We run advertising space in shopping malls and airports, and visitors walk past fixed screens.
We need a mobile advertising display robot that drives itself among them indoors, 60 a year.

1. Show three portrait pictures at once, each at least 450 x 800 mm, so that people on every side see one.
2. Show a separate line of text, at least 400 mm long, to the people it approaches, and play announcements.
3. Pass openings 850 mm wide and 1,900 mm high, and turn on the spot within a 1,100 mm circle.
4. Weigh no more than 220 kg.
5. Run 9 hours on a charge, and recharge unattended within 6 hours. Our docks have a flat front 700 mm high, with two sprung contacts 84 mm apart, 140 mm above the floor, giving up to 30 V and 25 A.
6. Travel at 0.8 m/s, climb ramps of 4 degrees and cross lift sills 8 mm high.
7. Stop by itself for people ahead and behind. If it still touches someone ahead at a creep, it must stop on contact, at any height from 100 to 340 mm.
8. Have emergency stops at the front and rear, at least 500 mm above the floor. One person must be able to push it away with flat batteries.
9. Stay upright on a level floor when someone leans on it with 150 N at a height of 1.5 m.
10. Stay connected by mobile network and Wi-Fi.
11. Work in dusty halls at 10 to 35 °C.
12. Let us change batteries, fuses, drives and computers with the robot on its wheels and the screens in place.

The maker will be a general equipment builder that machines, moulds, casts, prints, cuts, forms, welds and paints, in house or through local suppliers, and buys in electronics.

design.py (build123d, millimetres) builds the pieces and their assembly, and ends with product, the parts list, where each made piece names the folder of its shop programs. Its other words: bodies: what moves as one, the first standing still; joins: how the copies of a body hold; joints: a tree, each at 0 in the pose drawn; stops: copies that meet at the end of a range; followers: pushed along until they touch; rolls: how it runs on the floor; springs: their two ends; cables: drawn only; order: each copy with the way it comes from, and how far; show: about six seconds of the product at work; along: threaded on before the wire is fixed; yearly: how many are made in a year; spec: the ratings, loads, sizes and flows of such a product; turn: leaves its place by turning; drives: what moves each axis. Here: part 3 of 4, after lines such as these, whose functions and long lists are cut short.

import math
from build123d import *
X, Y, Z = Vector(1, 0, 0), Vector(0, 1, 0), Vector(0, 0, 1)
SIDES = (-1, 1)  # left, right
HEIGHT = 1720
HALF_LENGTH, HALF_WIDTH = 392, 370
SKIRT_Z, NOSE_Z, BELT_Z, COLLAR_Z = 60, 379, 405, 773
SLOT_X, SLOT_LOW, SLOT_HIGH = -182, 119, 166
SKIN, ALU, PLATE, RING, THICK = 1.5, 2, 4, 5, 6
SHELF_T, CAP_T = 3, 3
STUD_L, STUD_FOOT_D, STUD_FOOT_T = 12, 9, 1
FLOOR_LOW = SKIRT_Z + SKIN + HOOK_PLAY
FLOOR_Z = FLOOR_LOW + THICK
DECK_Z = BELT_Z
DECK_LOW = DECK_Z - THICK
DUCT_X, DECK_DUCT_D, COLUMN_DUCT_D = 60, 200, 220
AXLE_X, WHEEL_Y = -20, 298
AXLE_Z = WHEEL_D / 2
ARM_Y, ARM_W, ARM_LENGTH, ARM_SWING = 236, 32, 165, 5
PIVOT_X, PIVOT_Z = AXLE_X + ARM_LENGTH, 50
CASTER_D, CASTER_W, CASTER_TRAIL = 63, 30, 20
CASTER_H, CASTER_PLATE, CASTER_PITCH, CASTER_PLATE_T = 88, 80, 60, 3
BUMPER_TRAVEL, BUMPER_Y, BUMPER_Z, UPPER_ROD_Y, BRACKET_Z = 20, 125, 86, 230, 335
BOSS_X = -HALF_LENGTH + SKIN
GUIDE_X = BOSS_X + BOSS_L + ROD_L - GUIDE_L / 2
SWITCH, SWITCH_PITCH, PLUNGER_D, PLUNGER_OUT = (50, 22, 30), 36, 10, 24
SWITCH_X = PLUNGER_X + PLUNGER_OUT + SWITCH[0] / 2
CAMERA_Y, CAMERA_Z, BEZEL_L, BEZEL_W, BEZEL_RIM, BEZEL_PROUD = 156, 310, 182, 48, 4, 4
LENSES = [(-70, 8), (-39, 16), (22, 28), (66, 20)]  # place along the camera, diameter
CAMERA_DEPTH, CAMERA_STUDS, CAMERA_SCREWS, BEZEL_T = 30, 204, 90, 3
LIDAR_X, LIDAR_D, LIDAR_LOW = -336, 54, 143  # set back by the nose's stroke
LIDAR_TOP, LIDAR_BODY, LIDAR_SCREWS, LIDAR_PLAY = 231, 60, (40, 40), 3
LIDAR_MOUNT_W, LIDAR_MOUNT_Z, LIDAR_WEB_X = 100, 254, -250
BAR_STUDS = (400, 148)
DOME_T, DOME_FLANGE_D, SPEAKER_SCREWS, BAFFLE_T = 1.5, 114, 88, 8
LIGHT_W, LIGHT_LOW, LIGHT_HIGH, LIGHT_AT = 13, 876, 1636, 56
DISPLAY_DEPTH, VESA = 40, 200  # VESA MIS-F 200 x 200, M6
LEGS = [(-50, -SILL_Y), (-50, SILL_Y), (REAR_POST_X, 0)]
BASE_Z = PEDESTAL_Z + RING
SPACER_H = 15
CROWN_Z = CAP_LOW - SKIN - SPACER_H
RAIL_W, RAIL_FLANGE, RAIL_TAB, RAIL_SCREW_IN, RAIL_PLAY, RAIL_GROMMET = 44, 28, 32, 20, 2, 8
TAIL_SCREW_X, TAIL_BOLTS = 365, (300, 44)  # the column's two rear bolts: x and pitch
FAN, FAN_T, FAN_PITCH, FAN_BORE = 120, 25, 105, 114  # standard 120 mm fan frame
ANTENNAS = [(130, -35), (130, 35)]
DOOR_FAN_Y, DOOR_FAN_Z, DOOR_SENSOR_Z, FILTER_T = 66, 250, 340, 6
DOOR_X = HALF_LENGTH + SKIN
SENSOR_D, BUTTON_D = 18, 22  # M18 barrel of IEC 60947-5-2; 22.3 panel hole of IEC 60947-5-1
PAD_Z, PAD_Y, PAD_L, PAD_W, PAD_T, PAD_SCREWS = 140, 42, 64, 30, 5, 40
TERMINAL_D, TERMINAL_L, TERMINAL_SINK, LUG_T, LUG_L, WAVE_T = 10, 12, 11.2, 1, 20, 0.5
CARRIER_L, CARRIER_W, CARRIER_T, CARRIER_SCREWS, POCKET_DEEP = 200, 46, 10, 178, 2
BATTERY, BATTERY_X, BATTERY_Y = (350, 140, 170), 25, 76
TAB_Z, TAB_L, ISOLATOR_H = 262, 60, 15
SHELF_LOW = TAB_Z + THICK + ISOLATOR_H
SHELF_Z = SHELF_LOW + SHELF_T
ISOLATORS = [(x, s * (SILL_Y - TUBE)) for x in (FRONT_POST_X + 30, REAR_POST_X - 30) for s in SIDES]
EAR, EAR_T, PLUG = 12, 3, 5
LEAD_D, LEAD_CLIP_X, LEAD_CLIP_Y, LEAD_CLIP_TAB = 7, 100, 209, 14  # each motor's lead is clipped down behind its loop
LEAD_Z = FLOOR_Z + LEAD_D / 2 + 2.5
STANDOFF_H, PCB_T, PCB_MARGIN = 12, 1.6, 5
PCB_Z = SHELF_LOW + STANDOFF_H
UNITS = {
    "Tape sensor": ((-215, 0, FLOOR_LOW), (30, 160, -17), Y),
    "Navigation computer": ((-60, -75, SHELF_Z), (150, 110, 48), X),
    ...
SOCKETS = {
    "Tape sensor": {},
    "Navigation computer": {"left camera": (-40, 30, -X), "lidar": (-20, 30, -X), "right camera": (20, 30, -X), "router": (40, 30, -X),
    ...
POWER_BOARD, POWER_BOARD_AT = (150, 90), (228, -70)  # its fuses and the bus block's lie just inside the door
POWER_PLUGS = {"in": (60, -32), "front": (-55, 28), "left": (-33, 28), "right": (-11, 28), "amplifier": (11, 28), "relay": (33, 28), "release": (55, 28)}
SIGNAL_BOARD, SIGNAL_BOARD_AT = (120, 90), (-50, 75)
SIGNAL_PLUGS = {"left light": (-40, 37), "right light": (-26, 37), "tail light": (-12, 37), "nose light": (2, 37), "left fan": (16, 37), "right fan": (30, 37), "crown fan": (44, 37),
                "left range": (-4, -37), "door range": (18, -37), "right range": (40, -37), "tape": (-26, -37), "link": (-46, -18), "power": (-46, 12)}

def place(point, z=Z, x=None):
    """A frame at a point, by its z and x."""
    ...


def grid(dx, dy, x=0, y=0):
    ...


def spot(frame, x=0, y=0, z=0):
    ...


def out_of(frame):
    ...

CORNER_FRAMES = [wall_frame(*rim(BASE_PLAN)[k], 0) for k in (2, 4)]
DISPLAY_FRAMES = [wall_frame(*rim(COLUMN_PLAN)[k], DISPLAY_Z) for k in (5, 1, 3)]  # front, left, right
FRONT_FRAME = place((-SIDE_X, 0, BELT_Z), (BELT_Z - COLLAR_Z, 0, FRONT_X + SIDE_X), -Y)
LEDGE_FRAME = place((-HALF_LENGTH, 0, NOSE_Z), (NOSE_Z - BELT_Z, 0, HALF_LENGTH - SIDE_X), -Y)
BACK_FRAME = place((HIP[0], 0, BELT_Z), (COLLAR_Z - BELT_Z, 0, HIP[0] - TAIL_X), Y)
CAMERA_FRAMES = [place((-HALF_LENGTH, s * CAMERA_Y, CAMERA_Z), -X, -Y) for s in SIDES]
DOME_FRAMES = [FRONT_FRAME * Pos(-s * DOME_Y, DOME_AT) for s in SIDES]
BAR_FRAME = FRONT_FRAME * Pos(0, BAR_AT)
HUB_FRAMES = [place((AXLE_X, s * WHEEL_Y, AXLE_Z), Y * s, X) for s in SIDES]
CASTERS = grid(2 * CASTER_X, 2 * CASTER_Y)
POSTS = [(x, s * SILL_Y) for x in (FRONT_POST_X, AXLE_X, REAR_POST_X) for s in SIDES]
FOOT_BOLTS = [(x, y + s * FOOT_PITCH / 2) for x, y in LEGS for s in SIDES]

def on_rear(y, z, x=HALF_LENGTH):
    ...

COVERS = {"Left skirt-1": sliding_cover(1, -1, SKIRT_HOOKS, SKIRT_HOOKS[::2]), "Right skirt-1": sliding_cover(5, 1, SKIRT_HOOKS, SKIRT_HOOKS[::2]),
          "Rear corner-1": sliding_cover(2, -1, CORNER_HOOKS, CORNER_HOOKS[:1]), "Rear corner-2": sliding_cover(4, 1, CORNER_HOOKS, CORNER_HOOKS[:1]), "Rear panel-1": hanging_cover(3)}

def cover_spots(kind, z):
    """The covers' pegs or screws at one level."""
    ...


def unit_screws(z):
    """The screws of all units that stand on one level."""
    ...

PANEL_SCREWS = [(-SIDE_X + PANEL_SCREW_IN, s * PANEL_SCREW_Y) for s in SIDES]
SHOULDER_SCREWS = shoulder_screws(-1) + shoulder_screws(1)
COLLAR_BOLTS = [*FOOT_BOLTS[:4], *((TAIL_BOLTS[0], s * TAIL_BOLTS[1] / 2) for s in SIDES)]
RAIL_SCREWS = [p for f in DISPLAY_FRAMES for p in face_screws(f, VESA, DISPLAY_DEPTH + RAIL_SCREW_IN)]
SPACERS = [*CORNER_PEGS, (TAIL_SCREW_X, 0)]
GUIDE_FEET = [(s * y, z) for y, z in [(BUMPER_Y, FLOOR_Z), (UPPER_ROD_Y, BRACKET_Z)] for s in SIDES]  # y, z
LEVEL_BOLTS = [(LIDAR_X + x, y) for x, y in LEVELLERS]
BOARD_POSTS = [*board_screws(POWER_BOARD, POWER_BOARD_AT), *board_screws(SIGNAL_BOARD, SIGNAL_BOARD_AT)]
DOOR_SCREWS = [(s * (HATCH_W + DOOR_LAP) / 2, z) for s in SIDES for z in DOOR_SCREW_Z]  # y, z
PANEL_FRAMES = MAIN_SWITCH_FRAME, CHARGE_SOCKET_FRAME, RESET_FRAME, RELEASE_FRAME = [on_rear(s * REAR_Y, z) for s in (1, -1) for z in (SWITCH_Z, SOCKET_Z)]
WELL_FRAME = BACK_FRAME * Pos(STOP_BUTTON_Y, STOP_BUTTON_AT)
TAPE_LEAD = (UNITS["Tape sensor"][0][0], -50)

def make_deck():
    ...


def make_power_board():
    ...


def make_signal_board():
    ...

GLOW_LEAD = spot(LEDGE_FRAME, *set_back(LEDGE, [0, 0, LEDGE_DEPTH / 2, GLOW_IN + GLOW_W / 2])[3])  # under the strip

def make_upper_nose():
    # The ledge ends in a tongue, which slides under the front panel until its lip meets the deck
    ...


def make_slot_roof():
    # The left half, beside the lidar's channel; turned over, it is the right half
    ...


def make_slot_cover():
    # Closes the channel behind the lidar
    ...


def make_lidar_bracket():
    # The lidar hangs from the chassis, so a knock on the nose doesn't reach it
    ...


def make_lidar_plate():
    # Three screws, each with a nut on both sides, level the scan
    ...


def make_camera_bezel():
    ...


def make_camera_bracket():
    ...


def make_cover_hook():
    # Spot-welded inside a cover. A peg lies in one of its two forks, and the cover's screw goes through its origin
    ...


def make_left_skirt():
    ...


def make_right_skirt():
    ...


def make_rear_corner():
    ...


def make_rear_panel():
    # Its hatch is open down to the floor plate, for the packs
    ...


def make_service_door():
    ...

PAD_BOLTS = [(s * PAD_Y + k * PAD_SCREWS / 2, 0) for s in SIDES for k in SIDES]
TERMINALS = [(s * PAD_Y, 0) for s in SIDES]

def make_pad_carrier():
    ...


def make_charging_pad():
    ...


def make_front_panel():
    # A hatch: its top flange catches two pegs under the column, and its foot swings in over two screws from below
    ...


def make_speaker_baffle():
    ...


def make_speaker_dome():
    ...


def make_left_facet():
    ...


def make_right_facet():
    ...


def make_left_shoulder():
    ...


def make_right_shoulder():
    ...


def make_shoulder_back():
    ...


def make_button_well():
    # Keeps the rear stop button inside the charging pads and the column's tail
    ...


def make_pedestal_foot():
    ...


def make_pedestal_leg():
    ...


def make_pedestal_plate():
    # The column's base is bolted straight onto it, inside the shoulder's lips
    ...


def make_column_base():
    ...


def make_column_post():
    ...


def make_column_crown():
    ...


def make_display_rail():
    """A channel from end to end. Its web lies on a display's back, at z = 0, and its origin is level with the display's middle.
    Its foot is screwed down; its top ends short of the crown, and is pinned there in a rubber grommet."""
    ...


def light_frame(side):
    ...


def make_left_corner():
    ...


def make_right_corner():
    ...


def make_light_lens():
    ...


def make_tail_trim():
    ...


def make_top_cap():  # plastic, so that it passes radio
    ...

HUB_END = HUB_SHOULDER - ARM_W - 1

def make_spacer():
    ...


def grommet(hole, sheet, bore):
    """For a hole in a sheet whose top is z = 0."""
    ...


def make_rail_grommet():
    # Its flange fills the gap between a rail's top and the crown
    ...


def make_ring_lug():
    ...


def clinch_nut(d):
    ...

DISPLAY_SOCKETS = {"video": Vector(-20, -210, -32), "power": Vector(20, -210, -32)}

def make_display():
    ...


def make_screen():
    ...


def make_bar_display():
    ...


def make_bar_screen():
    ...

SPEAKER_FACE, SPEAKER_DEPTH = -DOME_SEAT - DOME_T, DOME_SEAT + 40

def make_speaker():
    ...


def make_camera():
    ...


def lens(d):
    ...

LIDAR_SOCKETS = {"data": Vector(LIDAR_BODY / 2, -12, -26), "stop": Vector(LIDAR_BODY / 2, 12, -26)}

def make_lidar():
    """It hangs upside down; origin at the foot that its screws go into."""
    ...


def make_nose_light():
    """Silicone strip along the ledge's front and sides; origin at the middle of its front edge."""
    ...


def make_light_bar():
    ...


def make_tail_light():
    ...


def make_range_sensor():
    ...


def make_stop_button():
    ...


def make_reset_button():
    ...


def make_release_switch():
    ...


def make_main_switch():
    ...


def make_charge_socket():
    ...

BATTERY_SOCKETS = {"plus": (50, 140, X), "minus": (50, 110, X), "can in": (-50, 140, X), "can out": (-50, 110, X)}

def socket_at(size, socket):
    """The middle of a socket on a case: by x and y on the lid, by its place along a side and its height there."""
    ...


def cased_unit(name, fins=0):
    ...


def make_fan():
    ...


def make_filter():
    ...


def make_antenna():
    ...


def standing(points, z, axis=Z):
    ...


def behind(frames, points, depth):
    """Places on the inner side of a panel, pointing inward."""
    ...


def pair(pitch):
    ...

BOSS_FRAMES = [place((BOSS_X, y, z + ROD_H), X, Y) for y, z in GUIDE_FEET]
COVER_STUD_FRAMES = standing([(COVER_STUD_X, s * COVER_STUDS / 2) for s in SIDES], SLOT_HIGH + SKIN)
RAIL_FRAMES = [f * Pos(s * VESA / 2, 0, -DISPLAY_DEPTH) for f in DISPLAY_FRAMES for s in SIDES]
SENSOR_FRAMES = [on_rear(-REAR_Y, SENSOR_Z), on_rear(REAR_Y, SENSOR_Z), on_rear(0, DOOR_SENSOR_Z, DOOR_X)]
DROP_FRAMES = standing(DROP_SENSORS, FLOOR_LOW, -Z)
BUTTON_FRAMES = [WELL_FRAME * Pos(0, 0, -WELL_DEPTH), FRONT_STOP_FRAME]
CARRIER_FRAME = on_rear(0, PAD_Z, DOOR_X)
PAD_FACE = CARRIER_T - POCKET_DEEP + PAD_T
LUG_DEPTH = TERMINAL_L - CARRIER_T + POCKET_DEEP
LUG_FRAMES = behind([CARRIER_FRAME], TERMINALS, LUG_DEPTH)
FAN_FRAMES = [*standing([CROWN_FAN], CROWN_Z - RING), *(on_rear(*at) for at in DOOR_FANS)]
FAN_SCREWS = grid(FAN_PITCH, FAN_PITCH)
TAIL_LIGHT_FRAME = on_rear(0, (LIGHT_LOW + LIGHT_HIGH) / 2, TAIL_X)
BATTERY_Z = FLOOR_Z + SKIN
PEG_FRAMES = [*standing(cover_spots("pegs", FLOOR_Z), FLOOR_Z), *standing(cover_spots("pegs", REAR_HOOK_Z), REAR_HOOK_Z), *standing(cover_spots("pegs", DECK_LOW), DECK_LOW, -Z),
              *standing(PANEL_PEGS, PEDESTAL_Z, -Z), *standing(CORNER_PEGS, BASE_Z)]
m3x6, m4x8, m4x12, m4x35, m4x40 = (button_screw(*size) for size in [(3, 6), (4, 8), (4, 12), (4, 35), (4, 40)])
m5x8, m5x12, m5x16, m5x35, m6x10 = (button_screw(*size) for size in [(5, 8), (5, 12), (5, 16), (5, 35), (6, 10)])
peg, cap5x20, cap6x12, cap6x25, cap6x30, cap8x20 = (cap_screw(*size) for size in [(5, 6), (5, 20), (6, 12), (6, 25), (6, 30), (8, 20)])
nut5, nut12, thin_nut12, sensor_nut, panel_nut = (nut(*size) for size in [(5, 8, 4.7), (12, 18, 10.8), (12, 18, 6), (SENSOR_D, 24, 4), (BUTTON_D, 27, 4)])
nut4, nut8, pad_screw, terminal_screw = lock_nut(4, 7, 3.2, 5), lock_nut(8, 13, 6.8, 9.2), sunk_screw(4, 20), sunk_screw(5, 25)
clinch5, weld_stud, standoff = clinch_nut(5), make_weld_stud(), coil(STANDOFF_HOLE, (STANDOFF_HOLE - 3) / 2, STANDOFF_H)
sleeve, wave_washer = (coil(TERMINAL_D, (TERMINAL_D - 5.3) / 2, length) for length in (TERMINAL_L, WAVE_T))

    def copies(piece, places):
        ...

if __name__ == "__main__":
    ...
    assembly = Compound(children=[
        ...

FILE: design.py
        *copies(m5x8, standing(ISOLATORS, SHELF_Z)),  # Shelf screw
        *copies(clinch_nut(4), [place(p - Z * SHELF_T, -Z) for p in unit_screws(SHELF_Z)]),  # Shelf clinch nut
        *copies(standoff, standing(BOARD_POSTS, SHELF_LOW)),  # Standoff
        Pos(*POWER_BOARD_AT, PCB_Z) * make_power_board(),  # Power board-1
        Pos(*SIGNAL_BOARD_AT, PCB_Z) * make_signal_board(),  # Signal board-1
        *copies(m3x6, standing(BOARD_POSTS, PCB_Z + PCB_T)),  # Board screw
        Pos(UNITS["Navigation computer"][0]) * cased_unit("Navigation computer", fins=10),  # Navigation computer-1
        Pos(UNITS["Safety relay"][0]) * cased_unit("Safety relay"),  # Safety relay-1
        Pos(UNITS["Converter"][0]) * cased_unit("Converter"),  # Converter-1
        Pos(UNITS["Bus block"][0]) * cased_unit("Bus block"),  # Bus block-1
        Pos(UNITS["Contactor"][0]) * cased_unit("Contactor"),  # Contactor-1
        *copies(m4x8, [Pos(p + Z * EAR_T) for p in unit_screws(SHELF_Z)]),  # Shelf unit screw
        make_deck(),  # Deck-1
        *copies(cap6x12, standing(POSTS, DECK_Z)),  # Deck screw
        Pos(DUCT_X, 0, DECK_Z) * grommet(DECK_DUCT_D, THICK, DECK_DUCT_D - 4),  # Edge guard-1
        Pos(UNITS["Media player"][0]) * cased_unit("Media player", fins=11),  # Media player-1
        Pos(UNITS["Router"][0]) * cased_unit("Router", fins=8),  # Router-1
        Pos(UNITS["Amplifier"][0]) * cased_unit("Amplifier"),  # Amplifier-1
        *copies(m4x8, [Pos(p + Z * EAR_T) for p in unit_screws(DECK_Z)] + [place(p - Z * EAR_T, -Z) for p in unit_screws(DECK_LOW)]),  # Deck unit screw
        make_upper_nose(),  # Upper nose-1
        *copies(make_slot_roof(), [Pos(0, 0, SLOT_HIGH), Pos(0, 0, SLOT_HIGH + SKIN) * Rot(180, 0, 0)]),  # Slot roof
        make_slot_cover(),  # Slot cover-1
        LEDGE_FRAME * make_nose_light(),  # Nose light-1
        *copies(weld_stud, behind(CAMERA_FRAMES, pair(CAMERA_STUDS), SKIN) + COVER_STUD_FRAMES),  # Nose stud
        *copies(make_camera_bezel(), CAMERA_FRAMES),  # Camera bezel
        *copies(make_camera(), CAMERA_FRAMES),  # Camera
        *copies(lens(LENSES[0][1]), [f * Pos(LENSES[0][0], 0, BEZEL_PROUD - 4) for f in CAMERA_FRAMES]),  # Projector lens
        *copies(lens(LENSES[1][1]), [f * Pos(LENSES[1][0], 0, BEZEL_PROUD - 4) for f in CAMERA_FRAMES]),  # Infrared lens
        *copies(lens(LENSES[2][1]), [f * Pos(LENSES[2][0], 0, BEZEL_PROUD - 4) for f in CAMERA_FRAMES]),  # Depth lens
        *copies(lens(LENSES[3][1]), [f * Pos(LENSES[3][0], 0, BEZEL_PROUD - 4) for f in CAMERA_FRAMES]),  # Colour lens
        *copies(make_camera_bracket(), behind(CAMERA_FRAMES, [(0, 0)], SKIN + BEZEL_T)),  # Camera bracket
        *copies(m4x8, behind(CAMERA_FRAMES, pair(CAMERA_SCREWS), CAMERA_DEPTH + SKIN)),  # Camera screw
        Pos(LIDAR_X, 0, LIDAR_TOP) * make_lidar(),  # Lidar-1
        Pos(LIDAR_X, 0, LIDAR_TOP) * make_lidar_plate(),  # Lidar plate-1
        *copies(m4x12, standing(grid(*LIDAR_SCREWS, LIDAR_X), LIDAR_TOP + PLATE)),  # Lidar screw
        make_lidar_bracket(),  # Lidar bracket-1
        *copies(m5x35, standing(LEVEL_BOLTS, LIDAR_MOUNT_Z)),  # Levelling screw
        *copies(nut5, standing(LEVEL_BOLTS, LIDAR_TOP + PLATE) + standing(LEVEL_BOLTS, LIDAR_TOP, -Z)),  # Levelling nut
        *copies(nut4, behind(CAMERA_FRAMES, pair(CAMERA_STUDS), 2 * SKIN + BEZEL_T) + [f * Pos(0, 0, STUD_FOOT_T + SKIN) for f in COVER_STUD_FRAMES]),  # Nose nut
        make_left_skirt(),  # Left skirt-1
        make_right_skirt(),  # Right skirt-1
        *copies(make_rear_corner(), CORNER_FRAMES),  # Rear corner
        make_rear_panel(),  # Rear panel-1
        *copies(make_cover_hook(), [f for cover in COVERS.values() for f in cover["hooks"]]),  # Cover hook
        *copies(peg, PEG_FRAMES),  # Peg screw
        *copies(m5x8, standing(cover_spots("screws", FLOOR_Z), FLOOR_Z + SKIN)),  # Cover screw
        *copies(clinch5, [place((HALF_LENGTH - SKIN, y, z), -X) for y, z in DOOR_SCREWS] + behind([CARRIER_FRAME], pair(CARRIER_SCREWS), SKIN)),  # Rear clinch nut
        MAIN_SWITCH_FRAME * make_main_switch(),  # Main switch-1
        CHARGE_SOCKET_FRAME * make_charge_socket(),  # Charge socket-1
        RESET_FRAME * make_reset_button(),  # Reset button-1
        RELEASE_FRAME * make_release_switch(),  # Release switch-1
        *copies(make_range_sensor(), SENSOR_FRAMES + DROP_FRAMES),  # Range sensor
        *copies(sensor_nut, behind(SENSOR_FRAMES, [(0, 0)], SKIN) + behind(DROP_FRAMES, [(0, 0)], THICK)),  # Sensor nut
        *copies(panel_nut, behind(PANEL_FRAMES, [(0, 0)], SKIN) + behind(BUTTON_FRAMES[:1], [(0, 0)], ALU) + behind(BUTTON_FRAMES[1:], [(0, 0)], SKIN)),  # Panel nut
        make_service_door(),  # Service door-1
        *copies(m5x8, [on_rear(y, z, DOOR_X) for y, z in DOOR_SCREWS]),  # Door screw
        CARRIER_FRAME * make_pad_carrier(),  # Pad carrier-1
        *copies(m5x16, [CARRIER_FRAME * Pos(x, y, CARRIER_T) for x, y in pair(CARRIER_SCREWS)]),  # Carrier screw
        *copies(make_charging_pad(), [CARRIER_FRAME * Pos(s * PAD_Y, 0, PAD_FACE) for s in SIDES]),  # Charging pad
        *copies(pad_screw, [CARRIER_FRAME * Pos(x, y, PAD_FACE) for x, y in PAD_BOLTS]),  # Pad screw
        *copies(nut4, behind([CARRIER_FRAME], PAD_BOLTS, 0)),  # Pad nut
        *copies(terminal_screw, [CARRIER_FRAME * Pos(x, y, PAD_FACE) for x, y in TERMINALS]),  # Terminal screw
        *copies(sleeve, behind([CARRIER_FRAME], TERMINALS, LUG_DEPTH - TERMINAL_L)),  # Terminal sleeve
        *copies(make_ring_lug(), LUG_FRAMES),  # Ring lug
        *copies(wave_washer, [f * Pos(0, 0, LUG_T) for f in LUG_FRAMES]),  # Terminal washer
        *copies(nut5, [f * Pos(0, 0, LUG_T + WAVE_T) for f in LUG_FRAMES]),  # Terminal nut
        *copies(make_fan(), FAN_FRAMES),  # Fan
        *copies(make_filter(), [f * Pos(0, 0, SKIN) for f in FAN_FRAMES[1:]]),  # Filter
        *copies(m4x40, [f * Pos(x, y, SKIN + FILTER_T) for f in FAN_FRAMES[1:] for x, y in FAN_SCREWS]),  # Filter screw

        *copies(make_pedestal_foot(), standing(LEGS, DECK_Z)),  # Pedestal foot
        *copies(make_pedestal_leg(), standing(LEGS, DECK_Z + THICK)),  # Pedestal leg
        make_pedestal_plate(),  # Pedestal plate-1
        *copies(cap6x12, standing(FOOT_BOLTS, DECK_Z + THICK)),  # Foot screw
        make_left_shoulder(),  # Left shoulder-1
        make_right_shoulder(),  # Right shoulder-1
        make_left_facet(),  # Left facet-1
        make_right_facet(),  # Right facet-1
        make_shoulder_back(),  # Shoulder back-1
        WELL_FRAME * make_button_well(),  # Button well-1
        *copies(make_stop_button(), BUTTON_FRAMES),  # Stop button
        make_front_panel(),  # Front panel-1
        *copies(weld_stud, behind([BAR_FRAME], grid(*BAR_STUDS), ALU)),  # Panel stud
        *copies(clinch5, standing(PANEL_SCREWS + SHOULDER_SCREWS, BELT_Z + ALU)),  # Panel clinch nut
        *copies(m5x12, standing(PANEL_SCREWS + SHOULDER_SCREWS, DECK_LOW, -Z)),  # Panel screw
        BAR_FRAME * make_bar_display(),  # Bar display-1
        BAR_FRAME * make_bar_screen(),  # Bar screen-1
        *copies(make_speaker_baffle(), DOME_FRAMES),  # Speaker baffle
        *copies(make_speaker_dome(), DOME_FRAMES),  # Speaker dome
        *copies(make_speaker(), DOME_FRAMES),  # Speaker
        *copies(nut4, behind([BAR_FRAME], grid(*BAR_STUDS), ALU + STUD_FOOT_T + EAR_T)),  # Stud nut
        *copies(m4x12, behind(DOME_FRAMES, grid(SPEAKER_SCREWS, SPEAKER_SCREWS), EAR_T - SPEAKER_FACE)),  # Speaker screw
        make_column_base(),  # Column base-1
        Pos(DUCT_X, 0, BASE_Z) * grommet(COLUMN_DUCT_D, RING, COLUMN_DUCT_D - 4),  # Column guard-1
        *copies(make_column_post(), standing(LEGS, BASE_Z)),  # Column post
        make_column_crown(),  # Column crown-1
        *copies(cap6x12, standing(COLLAR_BOLTS, BASE_Z)),  # Column screw
        *copies(m4x35, [FAN_FRAMES[0] * Pos(x, y, RING) for x, y in FAN_SCREWS]),  # Fan screw
        *copies(nut4, behind(FAN_FRAMES, FAN_SCREWS, FAN_T)),  # Fan nut
        *copies(make_antenna(), standing(ANTENNAS, CROWN_Z)),  # Antenna
        *copies(thin_nut12, standing(ANTENNAS, CROWN_Z - RING, -Z)),  # Antenna nut
        *copies(make_display(), DISPLAY_FRAMES),  # Display
        *copies(make_screen(), DISPLAY_FRAMES),  # Screen
        *copies(make_display_rail(), RAIL_FRAMES),  # Display rail
        *copies(m6x10, behind(DISPLAY_FRAMES, grid(VESA, VESA), DISPLAY_DEPTH + ALU)),  # Display screw
        *copies(m5x8, standing(RAIL_SCREWS, BASE_Z + ALU)),  # Lower rail screw
        *copies(make_rail_grommet(), standing(RAIL_SCREWS, CROWN_Z - RING - RAIL_PLAY)),  # Rail grommet
        *copies(m5x12, standing(RAIL_SCREWS, CROWN_Z)),  # Upper rail screw
        *copies(make_spacer(), standing(SPACERS, CROWN_Z)),  # Spacer
        make_tail_trim(),  # Tail trim-1
        Pos(TAIL_SCREW_X, 0, BASE_Z + SKIN) * m5x8,  # Tail screw-1
        TAIL_LIGHT_FRAME * make_tail_light(),  # Tail light-1
        make_left_corner(),  # Left corner-1
        make_right_corner(),  # Right corner-1
        *copies(make_light_bar(), map(light_frame, SIDES)),  # Light bar
        *copies(make_light_lens(), map(light_frame, SIDES)),  # Light lens
        make_top_cap(),  # Top cap-1
        *copies(m5x12, standing(SPACERS, HEIGHT)),  # Cap screw
    ])


# Harness. An end is a point and the way in which the cable leaves it
def unit(name, socket):
    at, size, _ = UNITS[name]
    way = SOCKETS[name][socket][2]
    return Vector(at) + socket_at(size, SOCKETS[name][socket]) + way * PLUG, way


def pack(k, socket):
    way = BATTERY_SOCKETS[socket][2]
    return Vector(BATTERY_X, SIDES[k] * BATTERY_Y, BATTERY_Z) + socket_at(BATTERY, BATTERY_SOCKETS[socket]) + way * PLUG, way


def power(plug):
    return Vector(*POWER_BOARD_AT, PCB_Z + PCB_T) + Vector(POWER_PLUGS[plug]), Z


def signal(plug):
    return Vector(*SIGNAL_BOARD_AT, PCB_Z + PCB_T) + Vector(SIGNAL_PLUGS[plug]), Z


def back(frame, depth, x=0, y=0):
    return spot(frame, x, y, -depth), -out_of(frame)


def display(k, socket):
    return spot(DISPLAY_FRAMES[k], *(DISPLAY_SOCKETS[socket] - Y * PLUG)), -Z


def fan(k):
    return back(FAN_FRAMES[k], FAN_T, FAN / 2 - 2)


def light_bar(side):
    return spot(light_frame(side), 0, (LIGHT_LOW - LIGHT_HIGH) / 2 - 10, -SKIN - 5), -Z


def bumper_switch(k):
    y, z = GUIDE_FEET[k]
    return Vector(SWITCH_X + SWITCH[0] / 2 - 6, y, z + SWITCH[2]), Z


def lidar(socket):
    return Vector(LIDAR_X + PLUG, 0, LIDAR_TOP) + LIDAR_SOCKETS[socket], X


def ring_lug(k):
    return spot(LUG_FRAMES[k], 0, -LUG_L, 3), Z


def to(**moves):
    """The next corner of a cable's way; what isn't named stays."""
    return moves


def corners_of(d, start, moves, end):
    (first, leave), (last, arrive) = start, end
    corners, stub = [first], 5 * d
    for k, move in enumerate(moves):
        point = Vector(*(move.get(axis, old) for axis, old in zip("xyz", corners[-1])))
        if k == 0:
            point = first + leave * max((point - first).dot(leave), 1)
        corners.append(point)
    corners += [last + arrive * max((corners[-1] - last).dot(arrive), stub), last]
    return [p for k, p in enumerate(corners) if k == 0 or (p - corners[k - 1]).length > 0.5]


def cable(d, finish, start, *way, rides="body"):
    """A cable from one end over its corners to the other, with every corner rounded. rides: the body that carries its first bend."""
    corners = corners_of(d, start, way[:-1], way[-1])
    runs = [b - a for a, b in zip(corners, corners[1:])]
    points = [(corners[0], runs[0].normalized())]
    for k, (before, after) in enumerate(zip(runs, runs[1:])):
        room = min(before.length * (0.95 if k == 0 else 0.49), after.length * (0.95 if k == len(runs) - 2 else 0.49))
        reach = min(room, max(6 * d, 20) * math.tan(math.radians(before.get_angle(after) / 2)) + 2)
        points += [(corners[k + 1] - before.normalized() * reach, before.normalized()), (corners[k + 1] + after.normalized() * reach, after.normalized())]
    points.append((corners[-1], runs[-1].normalized()))
    return {"d": d, "finish": finish, "through": [[rides if k < 3 else "body", list(p), list(heading)] for k, (p, heading) in enumerate(points)]}


RED, BLACK, GREY, BLUE, YELLOW = (f"{colour} plastic" for colour in ("red", "black", "grey", "blue", "yellow"))
CABLES = [
    # Motors
    cable(LEAD_D, BLACK, back(HUB_FRAMES[0], -HUB_END), to(y=-190), to(z=150), to(x=50), to(y=-LEAD_CLIP_Y, z=LEAD_Z), to(x=160), unit("Servo drive", "left"), rides="left arm"),
    cable(LEAD_D, BLACK, back(HUB_FRAMES[1], -HUB_END), to(y=190), to(z=150), to(x=50), to(y=LEAD_CLIP_Y, z=LEAD_Z), to(x=160), to(z=276), to(y=-256),
          unit("Servo drive", "right"), rides="right arm"),
    # Packs, main switch and drive, 6 mm2
    cable(5.5, RED, pack(0, "plus"), to(x=317), to(z=323), unit("Bus block", "plus 1")),
    cable(5.5, BLACK, pack(0, "minus"), to(x=317), to(y=53), to(z=345), unit("Bus block", "minus 1")),
    cable(5.5, RED, pack(1, "plus"), to(x=274), to(y=164), to(z=346), unit("Bus block", "plus 2")),
    cable(5.5, BLACK, pack(1, "minus"), to(x=236), to(y=164), to(z=321), unit("Bus block", "minus 2")),
    cable(5.5, RED, back(MAIN_SWITCH_FRAME, 40, -5), to(x=330), unit("Bus block", "to switch")),
    cable(5.5, RED, back(MAIN_SWITCH_FRAME, 40, 5), to(x=331), unit("Bus block", "from switch")),
    cable(5.5, RED, unit("Bus block", "contactor"), to(z=346), unit("Contactor", "in")),
    cable(5.5, RED, unit("Contactor", "out"), to(z=356), to(y=-170, z=346), unit("Servo drive", "plus")),
    cable(5.5, BLACK, unit("Bus block", "drive"), to(z=346), to(y=-216), unit("Servo drive", "minus")),
    # Charging, 4 mm2
    cable(4.5, RED, ring_lug(0), to(z=186), to(x=275), to(z=279), unit("Dock relay", "plus")),
    cable(4.5, BLACK, ring_lug(1), to(z=186), to(y=265), unit("Dock relay", "minus")),
    cable(8, BLACK, back(CHARGE_SOCKET_FRAME, 28), to(x=283), unit("Dock relay", "socket")),
    cable(8, BLACK, unit("Dock relay", "out"), to(z=336), to(y=196), unit("Bus block", "dock")),
    # Two-core supplies
    cable(7, BLACK, unit("Bus block", "board"), to(z=347), unit("Regulator", "in")),
    cable(7, BLACK, unit("Regulator", "out"), to(z=329), to(x=221), to(x=274, y=224, z=361), power("in")),
    cable(5, BLACK, unit("Bus block", "converter"), to(z=358), to(x=109), unit("Converter", "in")),
    cable(4, BLACK, power("relay"), to(z=332), to(y=-45, z=359), unit("Safety relay", "power")),
    cable(4, BLACK, power("release"), to(z=330), to(x=294, y=-67), to(y=-253), unit("Release unit", "power")),
    cable(5, BLACK, power("front"), to(z=372), to(x=-23), to(y=-24, z=815), display(0, "power")),
    cable(5, BLACK, power("left"), to(z=372), to(x=147, y=-34), to(z=790), display(1, "power")),
    cable(5, BLACK, power("right"), to(z=392), to(x=153), to(y=5), to(z=786), display(2, "power")),
    cable(4, BLACK, power("amplifier"), to(z=378), to(y=22), to(x=149), to(z=448), unit("Amplifier", "power")),
    cable(4, BLACK, unit("Converter", "computer"), to(z=340), to(x=45, y=6), unit("Navigation computer", "power")),
    cable(4, BLACK, unit("Converter", "board"), to(z=340), signal("power")),
    cable(4, BLACK, unit("Converter", "player"), to(z=412), unit("Media player", "power")),
    cable(4, BLACK, unit("Converter", "router"), to(z=419), unit("Router", "power")),
    # Stop circuit and brake release
    cable(3.5, YELLOW, unit("Safety relay", "coil"), to(z=351), to(x=154), unit("Contactor", "coil")),
    cable(4, YELLOW, unit("Safety relay", "drive"), to(z=351), to(y=-235, z=346), unit("Servo drive", "stop")),
    cable(4, YELLOW, back(BUTTON_FRAMES[0], 36), to(x=134), to(z=352), unit("Safety relay", "rear stop")),
    cable(4, YELLOW, back(BUTTON_FRAMES[1], 36), to(y=226), to(x=-31), to(y=-25), unit("Safety relay", "front stop")),
    cable(4, YELLOW, lidar("stop"), to(x=-254), to(y=-65), to(z=346), unit("Safety relay", "lidar")),
    cable(3.5, YELLOW, bumper_switch(0), to(z=111), to(x=-141, y=-189), to(z=327), to(x=39), unit("Safety relay", "left lower bumper")),
    cable(3.5, YELLOW, bumper_switch(1), to(z=111), to(y=150), to(x=85), to(y=156, z=346), unit("Safety relay", "right lower bumper")),
    cable(3.5, YELLOW, bumper_switch(2), to(z=378), to(y=-133), unit("Safety relay", "left upper bumper")),
    cable(3.5, YELLOW, bumper_switch(3), to(z=378), to(x=-239, y=-18), unit("Safety relay", "right upper bumper")),
    cable(3, YELLOW, back(SENSOR_FRAMES[0], 32, 2.5), to(x=132), to(y=-214, z=348), unit("Safety relay", "left range")),
    cable(3, YELLOW, back(SENSOR_FRAMES[1], 32, 2.5), to(x=130), to(z=339), unit("Safety relay", "right range")),
    cable(3, YELLOW, back(SENSOR_FRAMES[2], 32, -2.5), to(x=172), unit("Safety relay", "door range")),
    cable(3.5, YELLOW, back(DROP_FRAMES[0], 32), to(z=355), to(x=115), unit("Safety relay", "left drop")),
    cable(3.5, YELLOW, back(DROP_FRAMES[1], 32), to(z=331), to(y=-15), to(x=169), unit("Safety relay", "right drop")),
    cable(3.5, YELLOW, back(RESET_FRAME, 36), to(x=93), to(z=350), unit("Safety relay", "reset")),
    cable(3.5, YELLOW, unit("Release unit", "relay"), to(z=336), to(y=-128), unit("Safety relay", "release")),
    cable(4, YELLOW, back(RELEASE_FRAME, 36), to(x=65), unit("Release unit", "switch")),
    cable(4, YELLOW, unit("Release unit", "brakes"), to(z=335), unit("Servo drive", "brakes")),
    # USB, Ethernet and CAN
    cable(4.5, BLUE, back(CAMERA_FRAMES[0], CAMERA_DEPTH + PLUG), to(x=-310), to(z=190), to(y=-120), unit("Navigation computer", "left camera"), rides="bumper"),
    cable(4.5, BLUE, back(CAMERA_FRAMES[1], CAMERA_DEPTH + PLUG), to(x=-310), to(z=190), to(x=-239), to(z=313), unit("Navigation computer", "right camera"), rides="bumper"),
    cable(4.5, BLUE, lidar("data"), to(x=-242), to(z=313), unit("Navigation computer", "lidar")),
    cable(4.5, BLUE, unit("Navigation computer", "router"), to(x=-156), to(y=80), to(x=21), unit("Router", "computer")),
    cable(4.5, BLUE, unit("Media player", "router"), to(y=-108), to(z=460), to(y=-68), unit("Router", "player")),
    cable(3.5, BLUE, unit("Navigation computer", "link"), to(x=41), to(y=32), to(x=-95, z=321), signal("link")),
    cable(3.5, BLUE, unit("Navigation computer", "relay"), to(x=40), to(z=345), unit("Safety relay", "computer")),
    cable(4, BLUE, unit("Navigation computer", "can"), to(x=36), to(y=-155), to(z=245), to(y=25), to(x=224), pack(1, "can in")),
    cable(4, BLUE, pack(1, "can out"), to(x=227), to(y=-27), to(z=211), pack(0, "can in")),
    cable(4, BLUE, pack(0, "can out"), to(x=219), to(z=216), unit("Servo drive", "can")),
    # Video, sound and aerials
    cable(5.5, BLACK, unit("Media player", "front"), to(y=-73), to(z=826), to(x=-122), display(0, "video")),
    cable(5.5, BLACK, unit("Media player", "left"), to(y=-89), to(y=-73, z=807), display(1, "video")),
    cable(5.5, BLACK, unit("Media player", "right"), to(y=-36), to(z=786), to(x=181), display(2, "video")),
    cable(4.5, BLACK, unit("Media player", "bar"), to(y=-151), to(z=642), to(x=-158), back(BAR_FRAME, ALU + 14 + PLUG, 0, -30)),
    cable(3.5, GREY, unit("Media player", "audio"), to(y=-34), to(z=453), unit("Amplifier", "audio")),
    cable(3.5, GREY, unit("Amplifier", "left"), to(z=451), to(x=-203), back(DOME_FRAMES[0], SPEAKER_DEPTH)),
    cable(3.5, GREY, unit("Amplifier", "right"), to(z=451), to(x=-203), back(DOME_FRAMES[1], SPEAKER_DEPTH)),
    cable(4, BLACK, unit("Router", "cellular"), to(y=20), to(y=-34, z=1666), (Vector(*ANTENNAS[0], CROWN_Z - 14), -Z)),
    cable(4, BLACK, unit("Router", "wifi"), to(y=59), (Vector(*ANTENNAS[1], CROWN_Z - 14), -Z)),
    # Lights, fans and small sensors
    cable(3, GREY, signal("left light"), to(z=393), to(x=-31), to(y=-22), to(z=785), to(y=-266), light_bar(-1)),
    cable(3, GREY, signal("right light"), to(z=325), to(x=41, y=92, z=390), to(z=836), light_bar(1)),
    cable(2.5, GREY, back(TAIL_LIGHT_FRAME, 0, 0, (LIGHT_LOW - LIGHT_HIGH) / 2 + 10), to(x=366), to(y=21), to(z=791), to(x=-5), to(z=332), signal("tail light")),
    cable(3, GREY, (GLOW_LEAD, -out_of(LEDGE_FRAME)), to(z=255), to(y=190), to(x=-51), to(z=331), signal("nose light"), rides="bumper"),
    cable(3, GREY, signal("crown fan"), to(z=347), to(x=43), fan(0)),
    cable(3, GREY, fan(1), to(x=322), to(z=293), to(x=-29), to(z=335), signal("left fan")),
    cable(3, GREY, fan(2), to(x=348), to(z=351), signal("right fan")),
    cable(3, GREY, back(SENSOR_FRAMES[0], 32, -2.5), to(x=69), to(z=340), to(x=-43), signal("left range")),
    cable(3, GREY, back(SENSOR_FRAMES[1], 32, -2.5), to(x=146), to(z=334), to(y=44), signal("right range")),
    cable(3, GREY, back(SENSOR_FRAMES[2], 32, 2.5), to(x=351), to(y=31), signal("door range")),
    cable(3.5, GREY, (Vector(*TAPE_LEAD, FLOOR_LOW), Z), to(z=114), to(x=-146, y=-158), to(z=339), to(y=-47), signal("tape")),
]


def each(name, *numbers):
    """Copies by their numbers."""
    return [f"{name}-{n}" for n in numbers]


def every(name, count, first=1):
    return each(name, *range(first, first + count))


def put(copies, way=Z, travel=60):
    return {"put": [copies] if isinstance(copies, str) else copies, "from": list(way), "travel": travel}


def put_along(copies, *moves):
    return {"put": [copies] if isinstance(copies, str) else copies, "path": [list(move) for move in moves]}


def group(name, first, *steps):
    return {"group": name, "steps": [{"put": [first] if isinstance(first, str) else first}, *steps]}


def made(material, finish, *names, **more):
    return {name: {"folder": name.lower().replace(" ", "_"), "material": material, "finish": finish, **more} for name in names}


def bought(what, finish, material, grams, **more):
    return {"bought": what, "finish": finish, "material": material, "grams": grams, **more}


def standard(size, *names):
    return {name: {"bought": size} for name in names}


def thread(d, start, end, male=False, pitch=None):
    return {"male": male, "d": d, "pitch": pitch or {3: 0.5, 4: 0.7, 5: 0.8, 6: 1, 8: 1.25, 12: 1.75}[d], "from": list(start), "to": list(end)}


def taps(d, points, z, depth):
    return [thread(d, (x, y, z), (x, y, z + depth)) for x, y in points]


def joined(how, firsts, seconds):
    """Each of the first copies to its share of the second."""
    firsts, seconds = ([c] if isinstance(c, str) else c for c in (firsts, seconds))
    return [[a, seconds[k * len(seconds) // len(firsts)], how] for k, a in enumerate(firsts)]


def hub_motor(n):
    return [f"{part}-{n}" for part in ("Hub stator", "Hub encoder", "Hub brake", "Hub rotor", "Tyre")] + every("Hub bearing", 2, 2 * n - 1)


def drive_module(n, side):
    name = f"drive module {n}"
    return [group(name, f"Swing arm-{n}", put(f"Bush-{2 * n - 1}", -Y), put(f"Bush-{2 * n}", Y), put(f"Spring seat-{n}"), put(f"Seat screw-{n}", -Z),
                  put(hub_motor(n), -Z, 150), put(f"Axle clamp-{n}", -Z), put(every("Clamp screw", 4, 4 * n - 3), -Z), put(f"Wheel spring-{n}")),
            group(f"adjuster {n}", f"Spring cup-{n}", put(f"Adjuster rod-{n}"), put(f"Cup nut-{n}", Z, 100), put(f"Adjuster nut-{n}", Z, 80), put(f"Buffer-{n}", -Z)),
            put(f"Crush sleeve-{n}", Y * side), put(f"@adjuster {n}", -Z, 300), put(f"Adjuster nut-{n + 2}"), put(f"Tube plug-{n + 4}", Y * side),
            put(f"@{name}", -Z, 250), put(f"Pivot pin-{n}", Y * side), put(f"Clip-{n}", -Z, 30),
            group(f"rebound stop {n}", f"Stop plate-{n}", put(f"Buffer-{n + 2}")), put(f"@rebound stop {n}", -Z), put(every("Stop screw", 2, 2 * n - 1), -Z)]


def camera_parts(n):
    return [f"{part}-{n}" for part in ("Camera", "Projector lens", "Infrared lens", "Depth lens", "Colour lens")]


def cover_steps(name, cover, *fittings):
    """A cover goes in beside its pegs, and then onto them."""
    moves = COVERS[cover]["off"]
    return [group(name, cover, put(HOOKS[cover], -moves[1].normalized(), 30), *fittings), put_along(f"@{name}", *moves)]


def clamp_steps(n):
    """The front clamps stay in as the packs' stops; the rear ones come out through the door."""
    screws = every("Battery screw", 2, 2 * n - 1)
    return [group(f"clamp {n}", f"Battery clamp-{n}", put(f"Battery pad-{n}", -Z)), put(f"@clamp {n}", X, 600), put_along(screws, Z * 190, X * 600) if n < 3 else put(screws, Z, 20)]


def display_steps(n):
    way = out_of(DISPLAY_FRAMES[n - 1])
    # The lower screws go in through the open front, and those of the front display, which closes the column, through the open corners
    lower = [put_along(every("Lower rail screw", 2, 2 * n - 1), Z * 10, way * -25, X * -420)] if n > 1 else [put_along(f"Lower rail screw-{k}", Z * 10, X * 18, Y * s * 250) for k, s in [(1, 1), (2, -1)]]
    return [group(f"display {n}", [f"Display-{n}", f"Screen-{n}"], put(every("Display rail", 2, 2 * n - 1), -way), put(every("Display screw", 4, 4 * n - 3), -way),
                  put(every("Rail grommet", 2, 2 * n - 1), Z, 10)),
            put(f"@display {n}", way, 120), *lower, put(every("Upper rail screw", 2, 2 * n - 1))]


def corner_steps(n, cover):
    way = out_of(light_frame(SIDES[n - 1]))
    button = [put("Stop button-2", way), put("Panel nut-6", -way)] if n == 2 else []
    return [group(f"corner {n}", cover, put(f"Light bar-{n}", -way), put(f"Light lens-{n}", way), *button), put_along(f"@corner {n}", Z * 7, way * 80)]


BLACK_COAT, NOSE_COAT, GREY_COAT, BLUE_COAT, FRAME_COAT = "#141116 paint", "#262227 paint", "#6b6a64 paint", "#485f75 paint", "#2b2d31 paint"
STEEL, SHEET, ALLOY, BAR_ALLOY, PLASTIC = "mild steel S235", "steel DC01", "aluminium 5052-H32", "aluminium 6061-T6", "ABS"
HUB = "hub servo motor 5.5 inch 24 V 300 W, 7 N m, with 4096-count encoder and spring-applied brake"
CASTER = "swivel castor 63 mm, polyurethane, plate fitting, 100 kg"
DISPLAY = "40 inch portrait LCD signage display with bonded cover glass, 24 V 60 W, VESA 200, backlight dimmable over the video lead"
BAR_DISPLAY = "21 inch bar LCD with cover glass, USB-C, 5 V 6 W"
CAMERA = "stereo depth camera, USB 3, 5 V 2 W"
LIMIT_SWITCH = "plunger limit switch with spring return and 20 mm overtravel, 2 NC, 24 V"
PANEL_THREAD = [thread(BUTTON_D, (0, 0, 0), (0, 0, -14), True, 1.5)]
CASTER_NAMES = ["front left", "front right", "rear left", "rear right"]
WHEELS = [("left", 1, -1), ("right", 2, 1)]
HOOKS = {"Left skirt-1": every("Cover hook", 5), "Right skirt-1": every("Cover hook", 5, 6), "Rear corner-1": every("Cover hook", 3, 11), "Rear corner-2": every("Cover hook", 3, 14),
         "Rear panel-1": every("Cover hook", 4, 17)}
PLUNGERS = list(enumerate(["left lower", "right lower", "left upper", "right upper"], 1))
FRONT_IN, BACK_IN = -out_of(FRONT_FRAME), -out_of(BACK_FRAME)

product = {
    "name": "Mobile advertising display robot",
    "yearly": 60,
    "pieces": {
        **made(STEEL, FRAME_COAT, "Floor plate", "Sill", "Post", "Post cap", "Cross tube", "Outrigger", "Shelf tab", "Panel lug", "Caster tower", "Pivot lug", "Deck",
               "Pedestal foot", "Pedestal leg", "Pedestal plate"),
        **made(STEEL, BLUE_COAT, "Column base", "Column post", "Column crown"),
        **made(STEEL, "zinc steel", "Stop plate", "Crush sleeve", "Guide bracket", "Lidar bracket", "Lidar plate"),
        **made(BAR_ALLOY, "aluminium", "Swing arm", "Axle clamp", "Spring seat", "Spring cup"),
        **made("steel C45", "zinc steel", "Pivot pin"),
        **made("spring steel", "blackened steel", "Wheel spring", "Bumper spring"),
        **made(SHEET, "zinc steel", "Battery tray", "Battery clamp", "Wheel guard", "Camera bracket"),
        **made("foam", "dark grey foam", "Battery pad"),
        **made(ALLOY, "aluminium", "Shelf", "Display rail"),
        **made("FR4", "green", "Power board", "Signal board"),
        **made(SHEET, NOSE_COAT, "Upper nose", "Lower nose", "Slot roof", "Nose rib", "Slot cover"),
        **made(STEEL, NOSE_COAT, "Bumper boss"),
        **made(SHEET, BLACK_COAT, "Left skirt", "Right skirt", "Rear panel", "Service door", "Cover hook"),
        **made(SHEET, "#393461 paint", "Rear corner"),
        **made("acetal (POM)", "black plastic", "Bumper guide", "Pad carrier"),
        **made("brass C260", "nickel", "Charging pad"),
        **made("ASA", "#a9a7a9 plastic", "Camera bezel"),
        **made(ALLOY, "#2d282e paint", "Front panel", "Speaker baffle"),
        **made(ALLOY, GREY_COAT, "Left shoulder", "Right shoulder", "Shoulder back", "Button well"),
        **made(ALLOY, BLUE_COAT, "Left facet", "Right facet"),  # masked and coated apart from the grey sides that they are welded to
        **made(ALLOY, BLUE_COAT, "Left corner", "Right corner", "Tail trim"),
        **made("aluminium 1050-H14", "#698197 paint", "Speaker dome"),
        **made("acrylic", "#00e61a plastic", "Light lens"),
        **made(PLASTIC, "#485f75 plastic", "Top cap"),
        "Hub stator": bought(HUB, "steel", "steel", 1650),
        "Hub encoder": bought(HUB, "green plastic", "plastic", 30),
        "Hub brake": bought(HUB, "blackened steel", "steel", 550),
        "Hub rotor": bought(HUB, "#303234 paint", "aluminium", 950),
        "Hub bearing": bought(HUB, "steel", "steel", 40),
        "Tyre": bought(HUB, "black rubber", "rubber", 260),
        "Caster plate": bought(CASTER, "zinc steel", "steel", 220),
        "Caster fork": bought(CASTER, "zinc steel", "steel", 220),
        "Caster wheel": bought(CASTER, "#5a5a5c plastic", "polyurethane", 110),
        "Bush": bought("flanged bronze bush 16 x 20 x 14", "bronze", "sintered bronze", 16),
        "Buffer": bought("rubber buffer 20 x 16 with M6 stud", "black rubber", "rubber", 12, threads=[thread(6, (0, 0, 0), (0, 0, -8), True)]),
        "Isolator": bought("rubber mount 20 x 15, M5 stud and M5 socket", "black rubber", "rubber", 14,
                           threads=[thread(5, (0, 0, 0), (0, 0, -8), True), thread(5, (0, 0, ISOLATOR_H), (0, 0, ISOLATOR_H - 6))]),
        "Guide rod": bought("shoulder screw ISO 7379 10 x 50, M8", "blackened steel", "steel", 46, threads=[thread(8, (0, 0, 0), (0, 0, -13), True)]),
        "Spacer": bought("hexagon spacer M5 x 15, male and female", "nickel", "brass", 6,
                         threads=[thread(5, (0, 0, 0), (0, 0, -7), True), thread(5, (0, 0, SPACER_H), (0, 0, SPACER_H - 10))]),
        "Nose stud": bought("large-flange weld stud M4 x 12, steel", "steel", "mild steel S235", 1.6, threads=[thread(4, (0, 0, STUD_FOOT_T), (0, 0, STUD_L), True)]),
        "Panel stud": bought("large-flange weld stud M4 x 12, aluminium", "aluminium", ALLOY, 0.6, threads=[thread(4, (0, 0, STUD_FOOT_T), (0, 0, STUD_L), True)]),
        "Sensor nut": bought("lock nut M18 x 1", "nickel", "brass", 8, threads=[thread(SENSOR_D, (0, 0, 0), (0, 0, 4), pitch=1)]),
        "Panel nut": bought("panel nut M22 x 1.5", "nickel", "brass", 8, threads=[thread(BUTTON_D, (0, 0, 0), (0, 0, 4), pitch=1.5)]),
        "Tube plug": bought("ribbed plug for 30 x 30 x 2 tube", "black plastic", "LDPE", 4),
        "Edge guard": bought("rubber edge grommet for a 200 mm hole", "black rubber", "rubber", 18),
        "Column guard": bought("rubber edge grommet for a 220 mm hole", "black rubber", "rubber", 20),
        "Lead bush": bought("rubber cable bush for a 12 mm hole", "black rubber", "rubber", 1),
        "Lead clip": bought("rubber-lined P-clip 7 mm", "zinc steel", "steel", 6),
        "Rail grommet": bought("flanged rubber grommet, bore 5, for an 8 mm hole", "black rubber", "rubber", 1),
        "Terminal sleeve": bought("brass spacer sleeve 10 x 5.3 x 12", "nickel", "brass", 6),
        "Ring lug": bought("crimped ring lug M5 for 4 mm2, tinned", "tin", "copper", 3),
        "Battery": bought("LiFePO4 battery pack 25.6 V 60 Ah 1536 Wh with BMS protection, thermistor and 50 A fuse", "#27476e plastic", PLASTIC, 12500),
        "Servo drive": bought("two-channel servo drive 24 V, 15 A rated and 40 A peak a channel, with brake outputs, encoder outputs and CAN", "blackened steel", "aluminium", 450),
        "Release unit": bought("brake release unit with diode outputs, its own NiMH reserve and charger, 24 V 0.5 W", "black plastic", PLASTIC, 700),
        "Dock relay": bought("charge relay 30 V 30 A with polarity check", "black plastic", PLASTIC, 110),
        "Regulator": bought("DC-DC regulator, 18 to 36 V in, 24 V 15 A out, common minus", "aluminium", "aluminium", 650),
        "Tape sensor": bought("magnetic tape sensor 12 V 0.3 W", "black plastic", PLASTIC, 150),
        "Navigation computer": bought("fanless navigation computer with inertial sensor and CAN, 12 V 12 W", "#3a3d42 paint", "aluminium", 1200),
        "Safety relay": bought("configurable two-channel safety relay with speed monitor, delayed output and manual reset, 24 V 3 W", "yellow plastic", "PC", 400),
        "Converter": bought("DC-DC converter, 18 to 36 V in, 12 V 10 A out, common minus", "aluminium", "aluminium", 420),
        "Bus block": bought("terminal bus block, three bars, with 50 A main fuse and branch fuses of 30, 20 and 10 A", "black plastic", "PBT-GF30", 280),
        "Contactor": bought("DC contactor 100 A, coil 24 V 1.5 W", "black plastic", "PBT-GF30", 380),
        "Media player": bought("fanless 4K media player with four video outputs, 12 V 12 W", "#3a3d42 paint", "aluminium", 1250),
        "Router": bought("5G, Wi-Fi and Bluetooth router 12 V 4 W", "#3a3d42 paint", "aluminium", 400),
        "Amplifier": bought("stereo class D amplifier 24 V 3 W", "blackened steel", "aluminium", 180),  # its mean draw; it peaks at 30 W
        "Bumper switch": bought(LIMIT_SWITCH, "black plastic", "PBT-GF30", 50),
        "Plunger": bought(LIMIT_SWITCH, "steel", "stainless steel 304", 20),
        "Main switch": bought("rotary battery switch 63 A, 22 mm fitting", "red plastic", "PA6", 90, threads=PANEL_THREAD),
        "Charge socket": bought("keyed charging socket 30 V 30 A, 22 mm fitting", "black plastic", "PA6", 35, threads=PANEL_THREAD),
        "Stop button": bought("latching emergency stop button, 2 NC, 22 mm fitting", "red plastic", "PA6", 55, threads=PANEL_THREAD),
        "Reset button": bought("flush push button, 1 NO, 22 mm fitting", "blue plastic", "PA6", 35, threads=PANEL_THREAD),
        "Release switch": bought("key switch, 2 NO and 1 NC, 22 mm fitting", "chrome", "zinc", 70, threads=PANEL_THREAD),
        "Range sensor": bought("time-of-flight range sensor M18, 60 degree field, analogue and PNP switching outputs, 24 V 0.3 W", "black plastic", PLASTIC, 25,
                               threads=[thread(SENSOR_D, (0, 0, 0), (0, 0, -24), True, 1)]),
        "Lidar": bought("safety scanning lidar 905 nm, 270 degrees, two OSSD outputs and Ethernet, 24 V 4 W", "#1f5d78 plastic", "PC", 400, threads=taps(4, grid(*LIDAR_SCREWS), 0, -10)),
        "Camera": bought(CAMERA, "#3b3b3d paint", "aluminium", 260, threads=taps(4, pair(CAMERA_SCREWS), -CAMERA_DEPTH, 8)),
        "Projector lens": bought(CAMERA, "#555557 plastic", "glass", 1),
        "Infrared lens": bought(CAMERA, "#808080 plastic", "glass", 2),
        "Depth lens": bought(CAMERA, "#94978f plastic", "glass", 4),
        "Colour lens": bought(CAMERA, "#808080 plastic", "glass", 2),
        "Display": bought(DISPLAY, "#5d7490 paint", "steel", 7200, threads=taps(6, grid(VESA, VESA), -DISPLAY_DEPTH, 12)),
        "Screen": bought(DISPLAY, "#17141c plastic", "glass", 4800),
        "Bar display": bought(BAR_DISPLAY, "zinc steel", "steel", 750),
        "Bar screen": bought(BAR_DISPLAY, "#7467a0 plastic", "glass", 700),
        "Speaker": bought("loudspeaker 100 mm 8 ohm", "blackened steel", "steel", 380),
        "Nose light": bought("silicone LED light strip, cyan, 12 V 2 W", "#19d3dc plastic", "silicone", 20),
        "Light bar": bought("LED light bar in aluminium channel, green, 12 V 2.5 W", "aluminium", "aluminium", 190),
        "Tail light": bought("silicone LED light strip, green, 12 V 2.5 W", "#00e61a plastic", "silicone", 38),
        "Fan": bought("fan 120 x 25, 12 V 1 W", "black plastic", "PBT-GF30", 140),
        "Filter": bought("dust filter and finger guard for a 120 mm fan", "black plastic", PLASTIC, 45),
        "Antenna": bought("two-element puck antenna, M12 stud", "black plastic", PLASTIC, 40, threads=[thread(12, (0, 0, 0), (0, 0, -14), True)]),
        **standard("ISO7380 M3x6", "Board screw"),
        **standard("ISO7380 M4x8", "Switch screw", "Tape sensor screw", "Shelf unit screw", "Deck unit screw", "Camera screw"),
        **standard("ISO7380 M4x12", "Speaker screw", "Lidar screw"),
        **standard("ISO7380 M4x35", "Fan screw"),
        **standard("ISO7380 M4x40", "Filter screw"),
        **standard("ISO7380 M5x8", "Shelf screw", "Cover screw", "Door screw", "Guard screw", "Lead clip screw", "Lower rail screw", "Tail screw"),
        **standard("ISO7380 M5x12", "Cap screw", "Bracket screw", "Panel screw", "Upper rail screw"),
        **standard("ISO7380 M5x16", "Carrier screw"),
        **standard("ISO7380 M5x35", "Levelling screw"),
        **standard("ISO7380 M6x10", "Battery screw", "Display screw"),
        **standard("ISO4762 M5x6", "Peg screw"),
        **standard("ISO4762 M5x20", "Guide screw"),
        **standard("ISO4762 M6x12", "Stop screw", "Deck screw", "Foot screw", "Column screw"),
        **standard("ISO4762 M6x25", "Seat screw"),
        **standard("ISO4762 M6x30", "Clamp screw"),
        **standard("ISO4762 M8x20", "Caster screw"),
        **standard("ISO7040 M8", "Caster nut"),
        **standard("ISO10642 M4x20", "Pad screw"),
        "Terminal screw": {"bought": "ISO10642 M5x25", "material": "brass", "finish": "nickel"},
        "Terminal nut": {"bought": "ISO4032 M5", "material": "brass", "finish": "nickel"},
        **standard("DIN137 M5", "Terminal washer"),
        **standard("ISO4032 M5", "Levelling nut"),
        **standard("ISO10511 M4", "Nose nut", "Stud nut", "Pad nut", "Fan nut"),
        **standard("ISO4032 M12", "Adjuster nut"),
        **standard("ISO4035 M12", "Antenna nut", "Cup nut"),
        **standard("ROD M12x100", "Adjuster rod"),
        **standard("CLINCH M4", "Shelf clinch nut"),
        **standard("CLINCH M5", "Rear clinch nut", "Panel clinch nut"),
        **standard("STANDOFF M3x12", "Standoff"),
        **standard("DIN6799 12", "Clip"),
    },
    "bodies": {
        "body": ["Floor plate-1"],
        **{f"{side} arm": [*(f"{part}-{n}" for part in ("Swing arm", "Axle clamp", "Spring seat", "Seat screw", "Hub stator", "Hub encoder", "Hub brake")),
                           *every("Bush", 2, 2 * n - 1), *every("Clamp screw", 4, 4 * n - 3)] for side, n, _ in WHEELS},
        **{f"{side} wheel": [f"Hub rotor-{n}", f"Tyre-{n}", *every("Hub bearing", 2, 2 * n - 1)] for side, n, _ in WHEELS},
        **{f"{name} fork": [f"Caster fork-{n}"] for n, name in enumerate(CASTER_NAMES, 1)},
        **{f"{name} caster": [f"Caster wheel-{n}"] for n, name in enumerate(CASTER_NAMES, 1)},
        "bumper": ["Lower nose-1", "Upper nose-1", "Slot cover-1", "Nose light-1", *every("Slot roof", 2), *every("Nose rib", 2), *every("Bumper boss", 4), *every("Guide rod", 4),
                   *every("Nose stud", 6), *every("Nose nut", 6), *camera_parts(1), *camera_parts(2), *every("Camera bezel", 2), *every("Camera bracket", 2), *every("Camera screw", 4)],
        **{f"{name} plunger": [f"Plunger-{n}"] for n, name in PLUNGERS},
    },
    # Every screw in a tapped metal hole takes medium threadlocker; the nuts have nylon inserts or a spring washer, or are jammed in pairs
    "joins": [
        # MIG welds of chassis, pedestal and column frame
        *joined("weld", every("Sill", 2) + every("Caster tower", 4) + every("Pivot lug", 4), "Floor plate-1"),
        *joined("weld", each("Caster tower", 1, 3, 2, 4), every("Sill", 2)),
        *joined("weld", each("Post", 1, 3, 5, 2, 4, 6), every("Sill", 2)),
        *joined("weld", every("Post cap", 6), every("Post", 6)),
        *joined("weld", each("Post", 5, 6), "Cross tube-1"),
        *joined("weld", every("Outrigger", 2), each("Post", 3, 4)),
        *joined("weld", every("Shelf tab", 4), each("Post", 1, 2, 5, 6)),
        *joined("weld", every("Panel lug", 2), each("Post", 5, 6)),
        *joined("weld", every("Pedestal leg", 3), every("Pedestal foot", 3)),
        *joined("weld", every("Pedestal leg", 3), "Pedestal plate-1"),
        *joined("weld", every("Column post", 3), "Column base-1"),
        *joined("weld", every("Column post", 3), "Column crown-1"),
        # TIG welds of the covers, ground flush; so are the open corners within each nose, which no pair of copies can name
        *joined("weld", every("Bumper boss", 4), ["Lower nose-1", "Upper nose-1"]),
        *([half, sheet, "weld"] for half in every("Slot roof", 2) for sheet in ("Upper nose-1", "Lower nose-1")),
        *([f"Nose rib-{n}", sheet, "weld"] for n in (1, 2) for sheet in ("Upper nose-1", f"Slot roof-{n}", "Lower nose-1")),
        *joined("weld", ["Left facet-1", "Right facet-1"], ["Left shoulder-1", "Right shoulder-1"]),

        *joined("weld", ["Left shoulder-1", "Right shoulder-1", "Button well-1"], "Shoulder back-1"),
        # Stud welds and spot welds
        *joined("weld", every("Nose stud", 4), "Upper nose-1"),
        *joined("weld", each("Nose stud", 5, 6), every("Slot roof", 2)),
        *joined("weld", every("Panel stud", 4), "Front panel-1"),
        *([hook, cover, "weld"] for cover, hooks in HOOKS.items() for hook in hooks),
        # Ribbed plugs, bushes and self-clinching nuts
        *joined("press", each("Tube plug", 1, 3, 2, 4), every("Sill", 2)),
        *joined("press", each("Tube plug", 5, 6), every("Outrigger", 2)),
        *joined("press", "Lead bush-1", "Floor plate-1"),
        *joined("press", every("Bush", 4), every("Swing arm", 2)),
        *joined("press", every("Standoff", 8) + every("Shelf clinch nut", 10), "Shelf-1"),
        *joined("press", every("Rear clinch nut", 4), "Rear panel-1"),
        *joined("press", each("Rear clinch nut", 5, 6), "Service door-1"),
        *joined("press", every("Panel clinch nut", 2), "Front panel-1"),
        *joined("press", every("Panel clinch nut", 6, 3), ["Left shoulder-1", "Right shoulder-1"]),
        # Structural adhesive under the baffles, sealant under the domes, and the bar display's bonded glass
        *joined("glue", every("Speaker baffle", 2), "Front panel-1"),
        *joined("glue", every("Speaker dome", 2), every("Speaker baffle", 2)),
        *joined("glue", "Bar screen-1", "Bar display-1"),
        # Adhesive transfer tape
        *joined("glue", every("Battery pad", 4), every("Battery clamp", 4)),
        *joined("glue", every("Light bar", 2), ["Left corner-1", "Right corner-1"]),
        *joined("glue", every("Light lens", 2), every("Light bar", 2)),
        *joined("glue", ["Nose light-1", "Tail light-1"], ["Upper nose-1", "Tail trim-1"]),
    ],
    "joints": [
        *({"name": f"{side} suspension", "type": "hinge", "on": "body", "moves": f"{side} arm", "at": [PIVOT_X, s * ARM_Y, PIVOT_Z], "axis": [0, 1, 0],
           "range": [-ARM_SWING, ARM_SWING]} for side, _, s in WHEELS),  # 14 mm up over a sill, 14 mm down into a dip
        *({"name": f"{side} drive", "type": "hinge", "on": f"{side} arm", "moves": f"{side} wheel", "at": [AXLE_X, s * WHEEL_Y, AXLE_Z], "axis": [0, -1, 0]} for side, _, s in WHEELS),
        *({"name": f"{name} swivel", "type": "hinge", "on": "body", "moves": f"{name} fork", "at": [x, y, CASTER_H - CASTER_PLATE_T - 6], "axis": [0, 0, 1]}
          for name, (x, y) in zip(CASTER_NAMES, CASTERS)),
        *({"name": f"{name} roll", "type": "hinge", "on": f"{name} fork", "moves": f"{name} caster", "at": [x + CASTER_TRAIL, y, CASTER_D / 2], "axis": [0, -1, 0]}
          for name, (x, y) in zip(CASTER_NAMES, CASTERS)),
        # The bumper floats: hit on a corner, it swings about the far rods' heads and presses the near switches
        {"name": "bump", "type": "slide", "on": "body", "moves": "bumper", "at": [GUIDE_X, 0, BUMPER_Z], "axis": [1, 0, 0], "range": [0, BUMPER_TRAVEL]},
        *({"name": f"{name} switch", "type": "slide", "on": "body", "moves": f"{name} plunger", "at": list(spot(f, z=SWITCH_X - BOSS_X)), "axis": [1, 0, 0],
           "range": [0, BUMPER_TRAVEL + 2]} for (_, name), f in zip(PLUNGERS, BOSS_FRAMES)),
    ],
    "stops": [
        *({"joint": f"{side} suspension", "at": ARM_SWING, "between": [f"Spring seat-{n}", f"Buffer-{n}"]} for side, n, _ in WHEELS),
        *({"joint": f"{side} suspension", "at": -ARM_SWING, "between": [f"Swing arm-{n}", f"Buffer-{n + 2}"]} for side, n, _ in WHEELS),
        {"joint": "bump", "at": 0, "between": ["Guide rod-1", "Bumper guide-1"]},
        {"joint": "bump", "at": BUMPER_TRAVEL, "between": ["Lower nose-1", "Floor plate-1"]},
        {"joint": "bump", "at": BUMPER_TRAVEL, "between": ["Upper nose-1", "Deck-1"]},
    ],
    "followers": [{"joint": f"{name} switch", "between": [f"Plunger-{n}", f"Guide rod-{n}"], "toward": -1} for n, name in PLUNGERS],
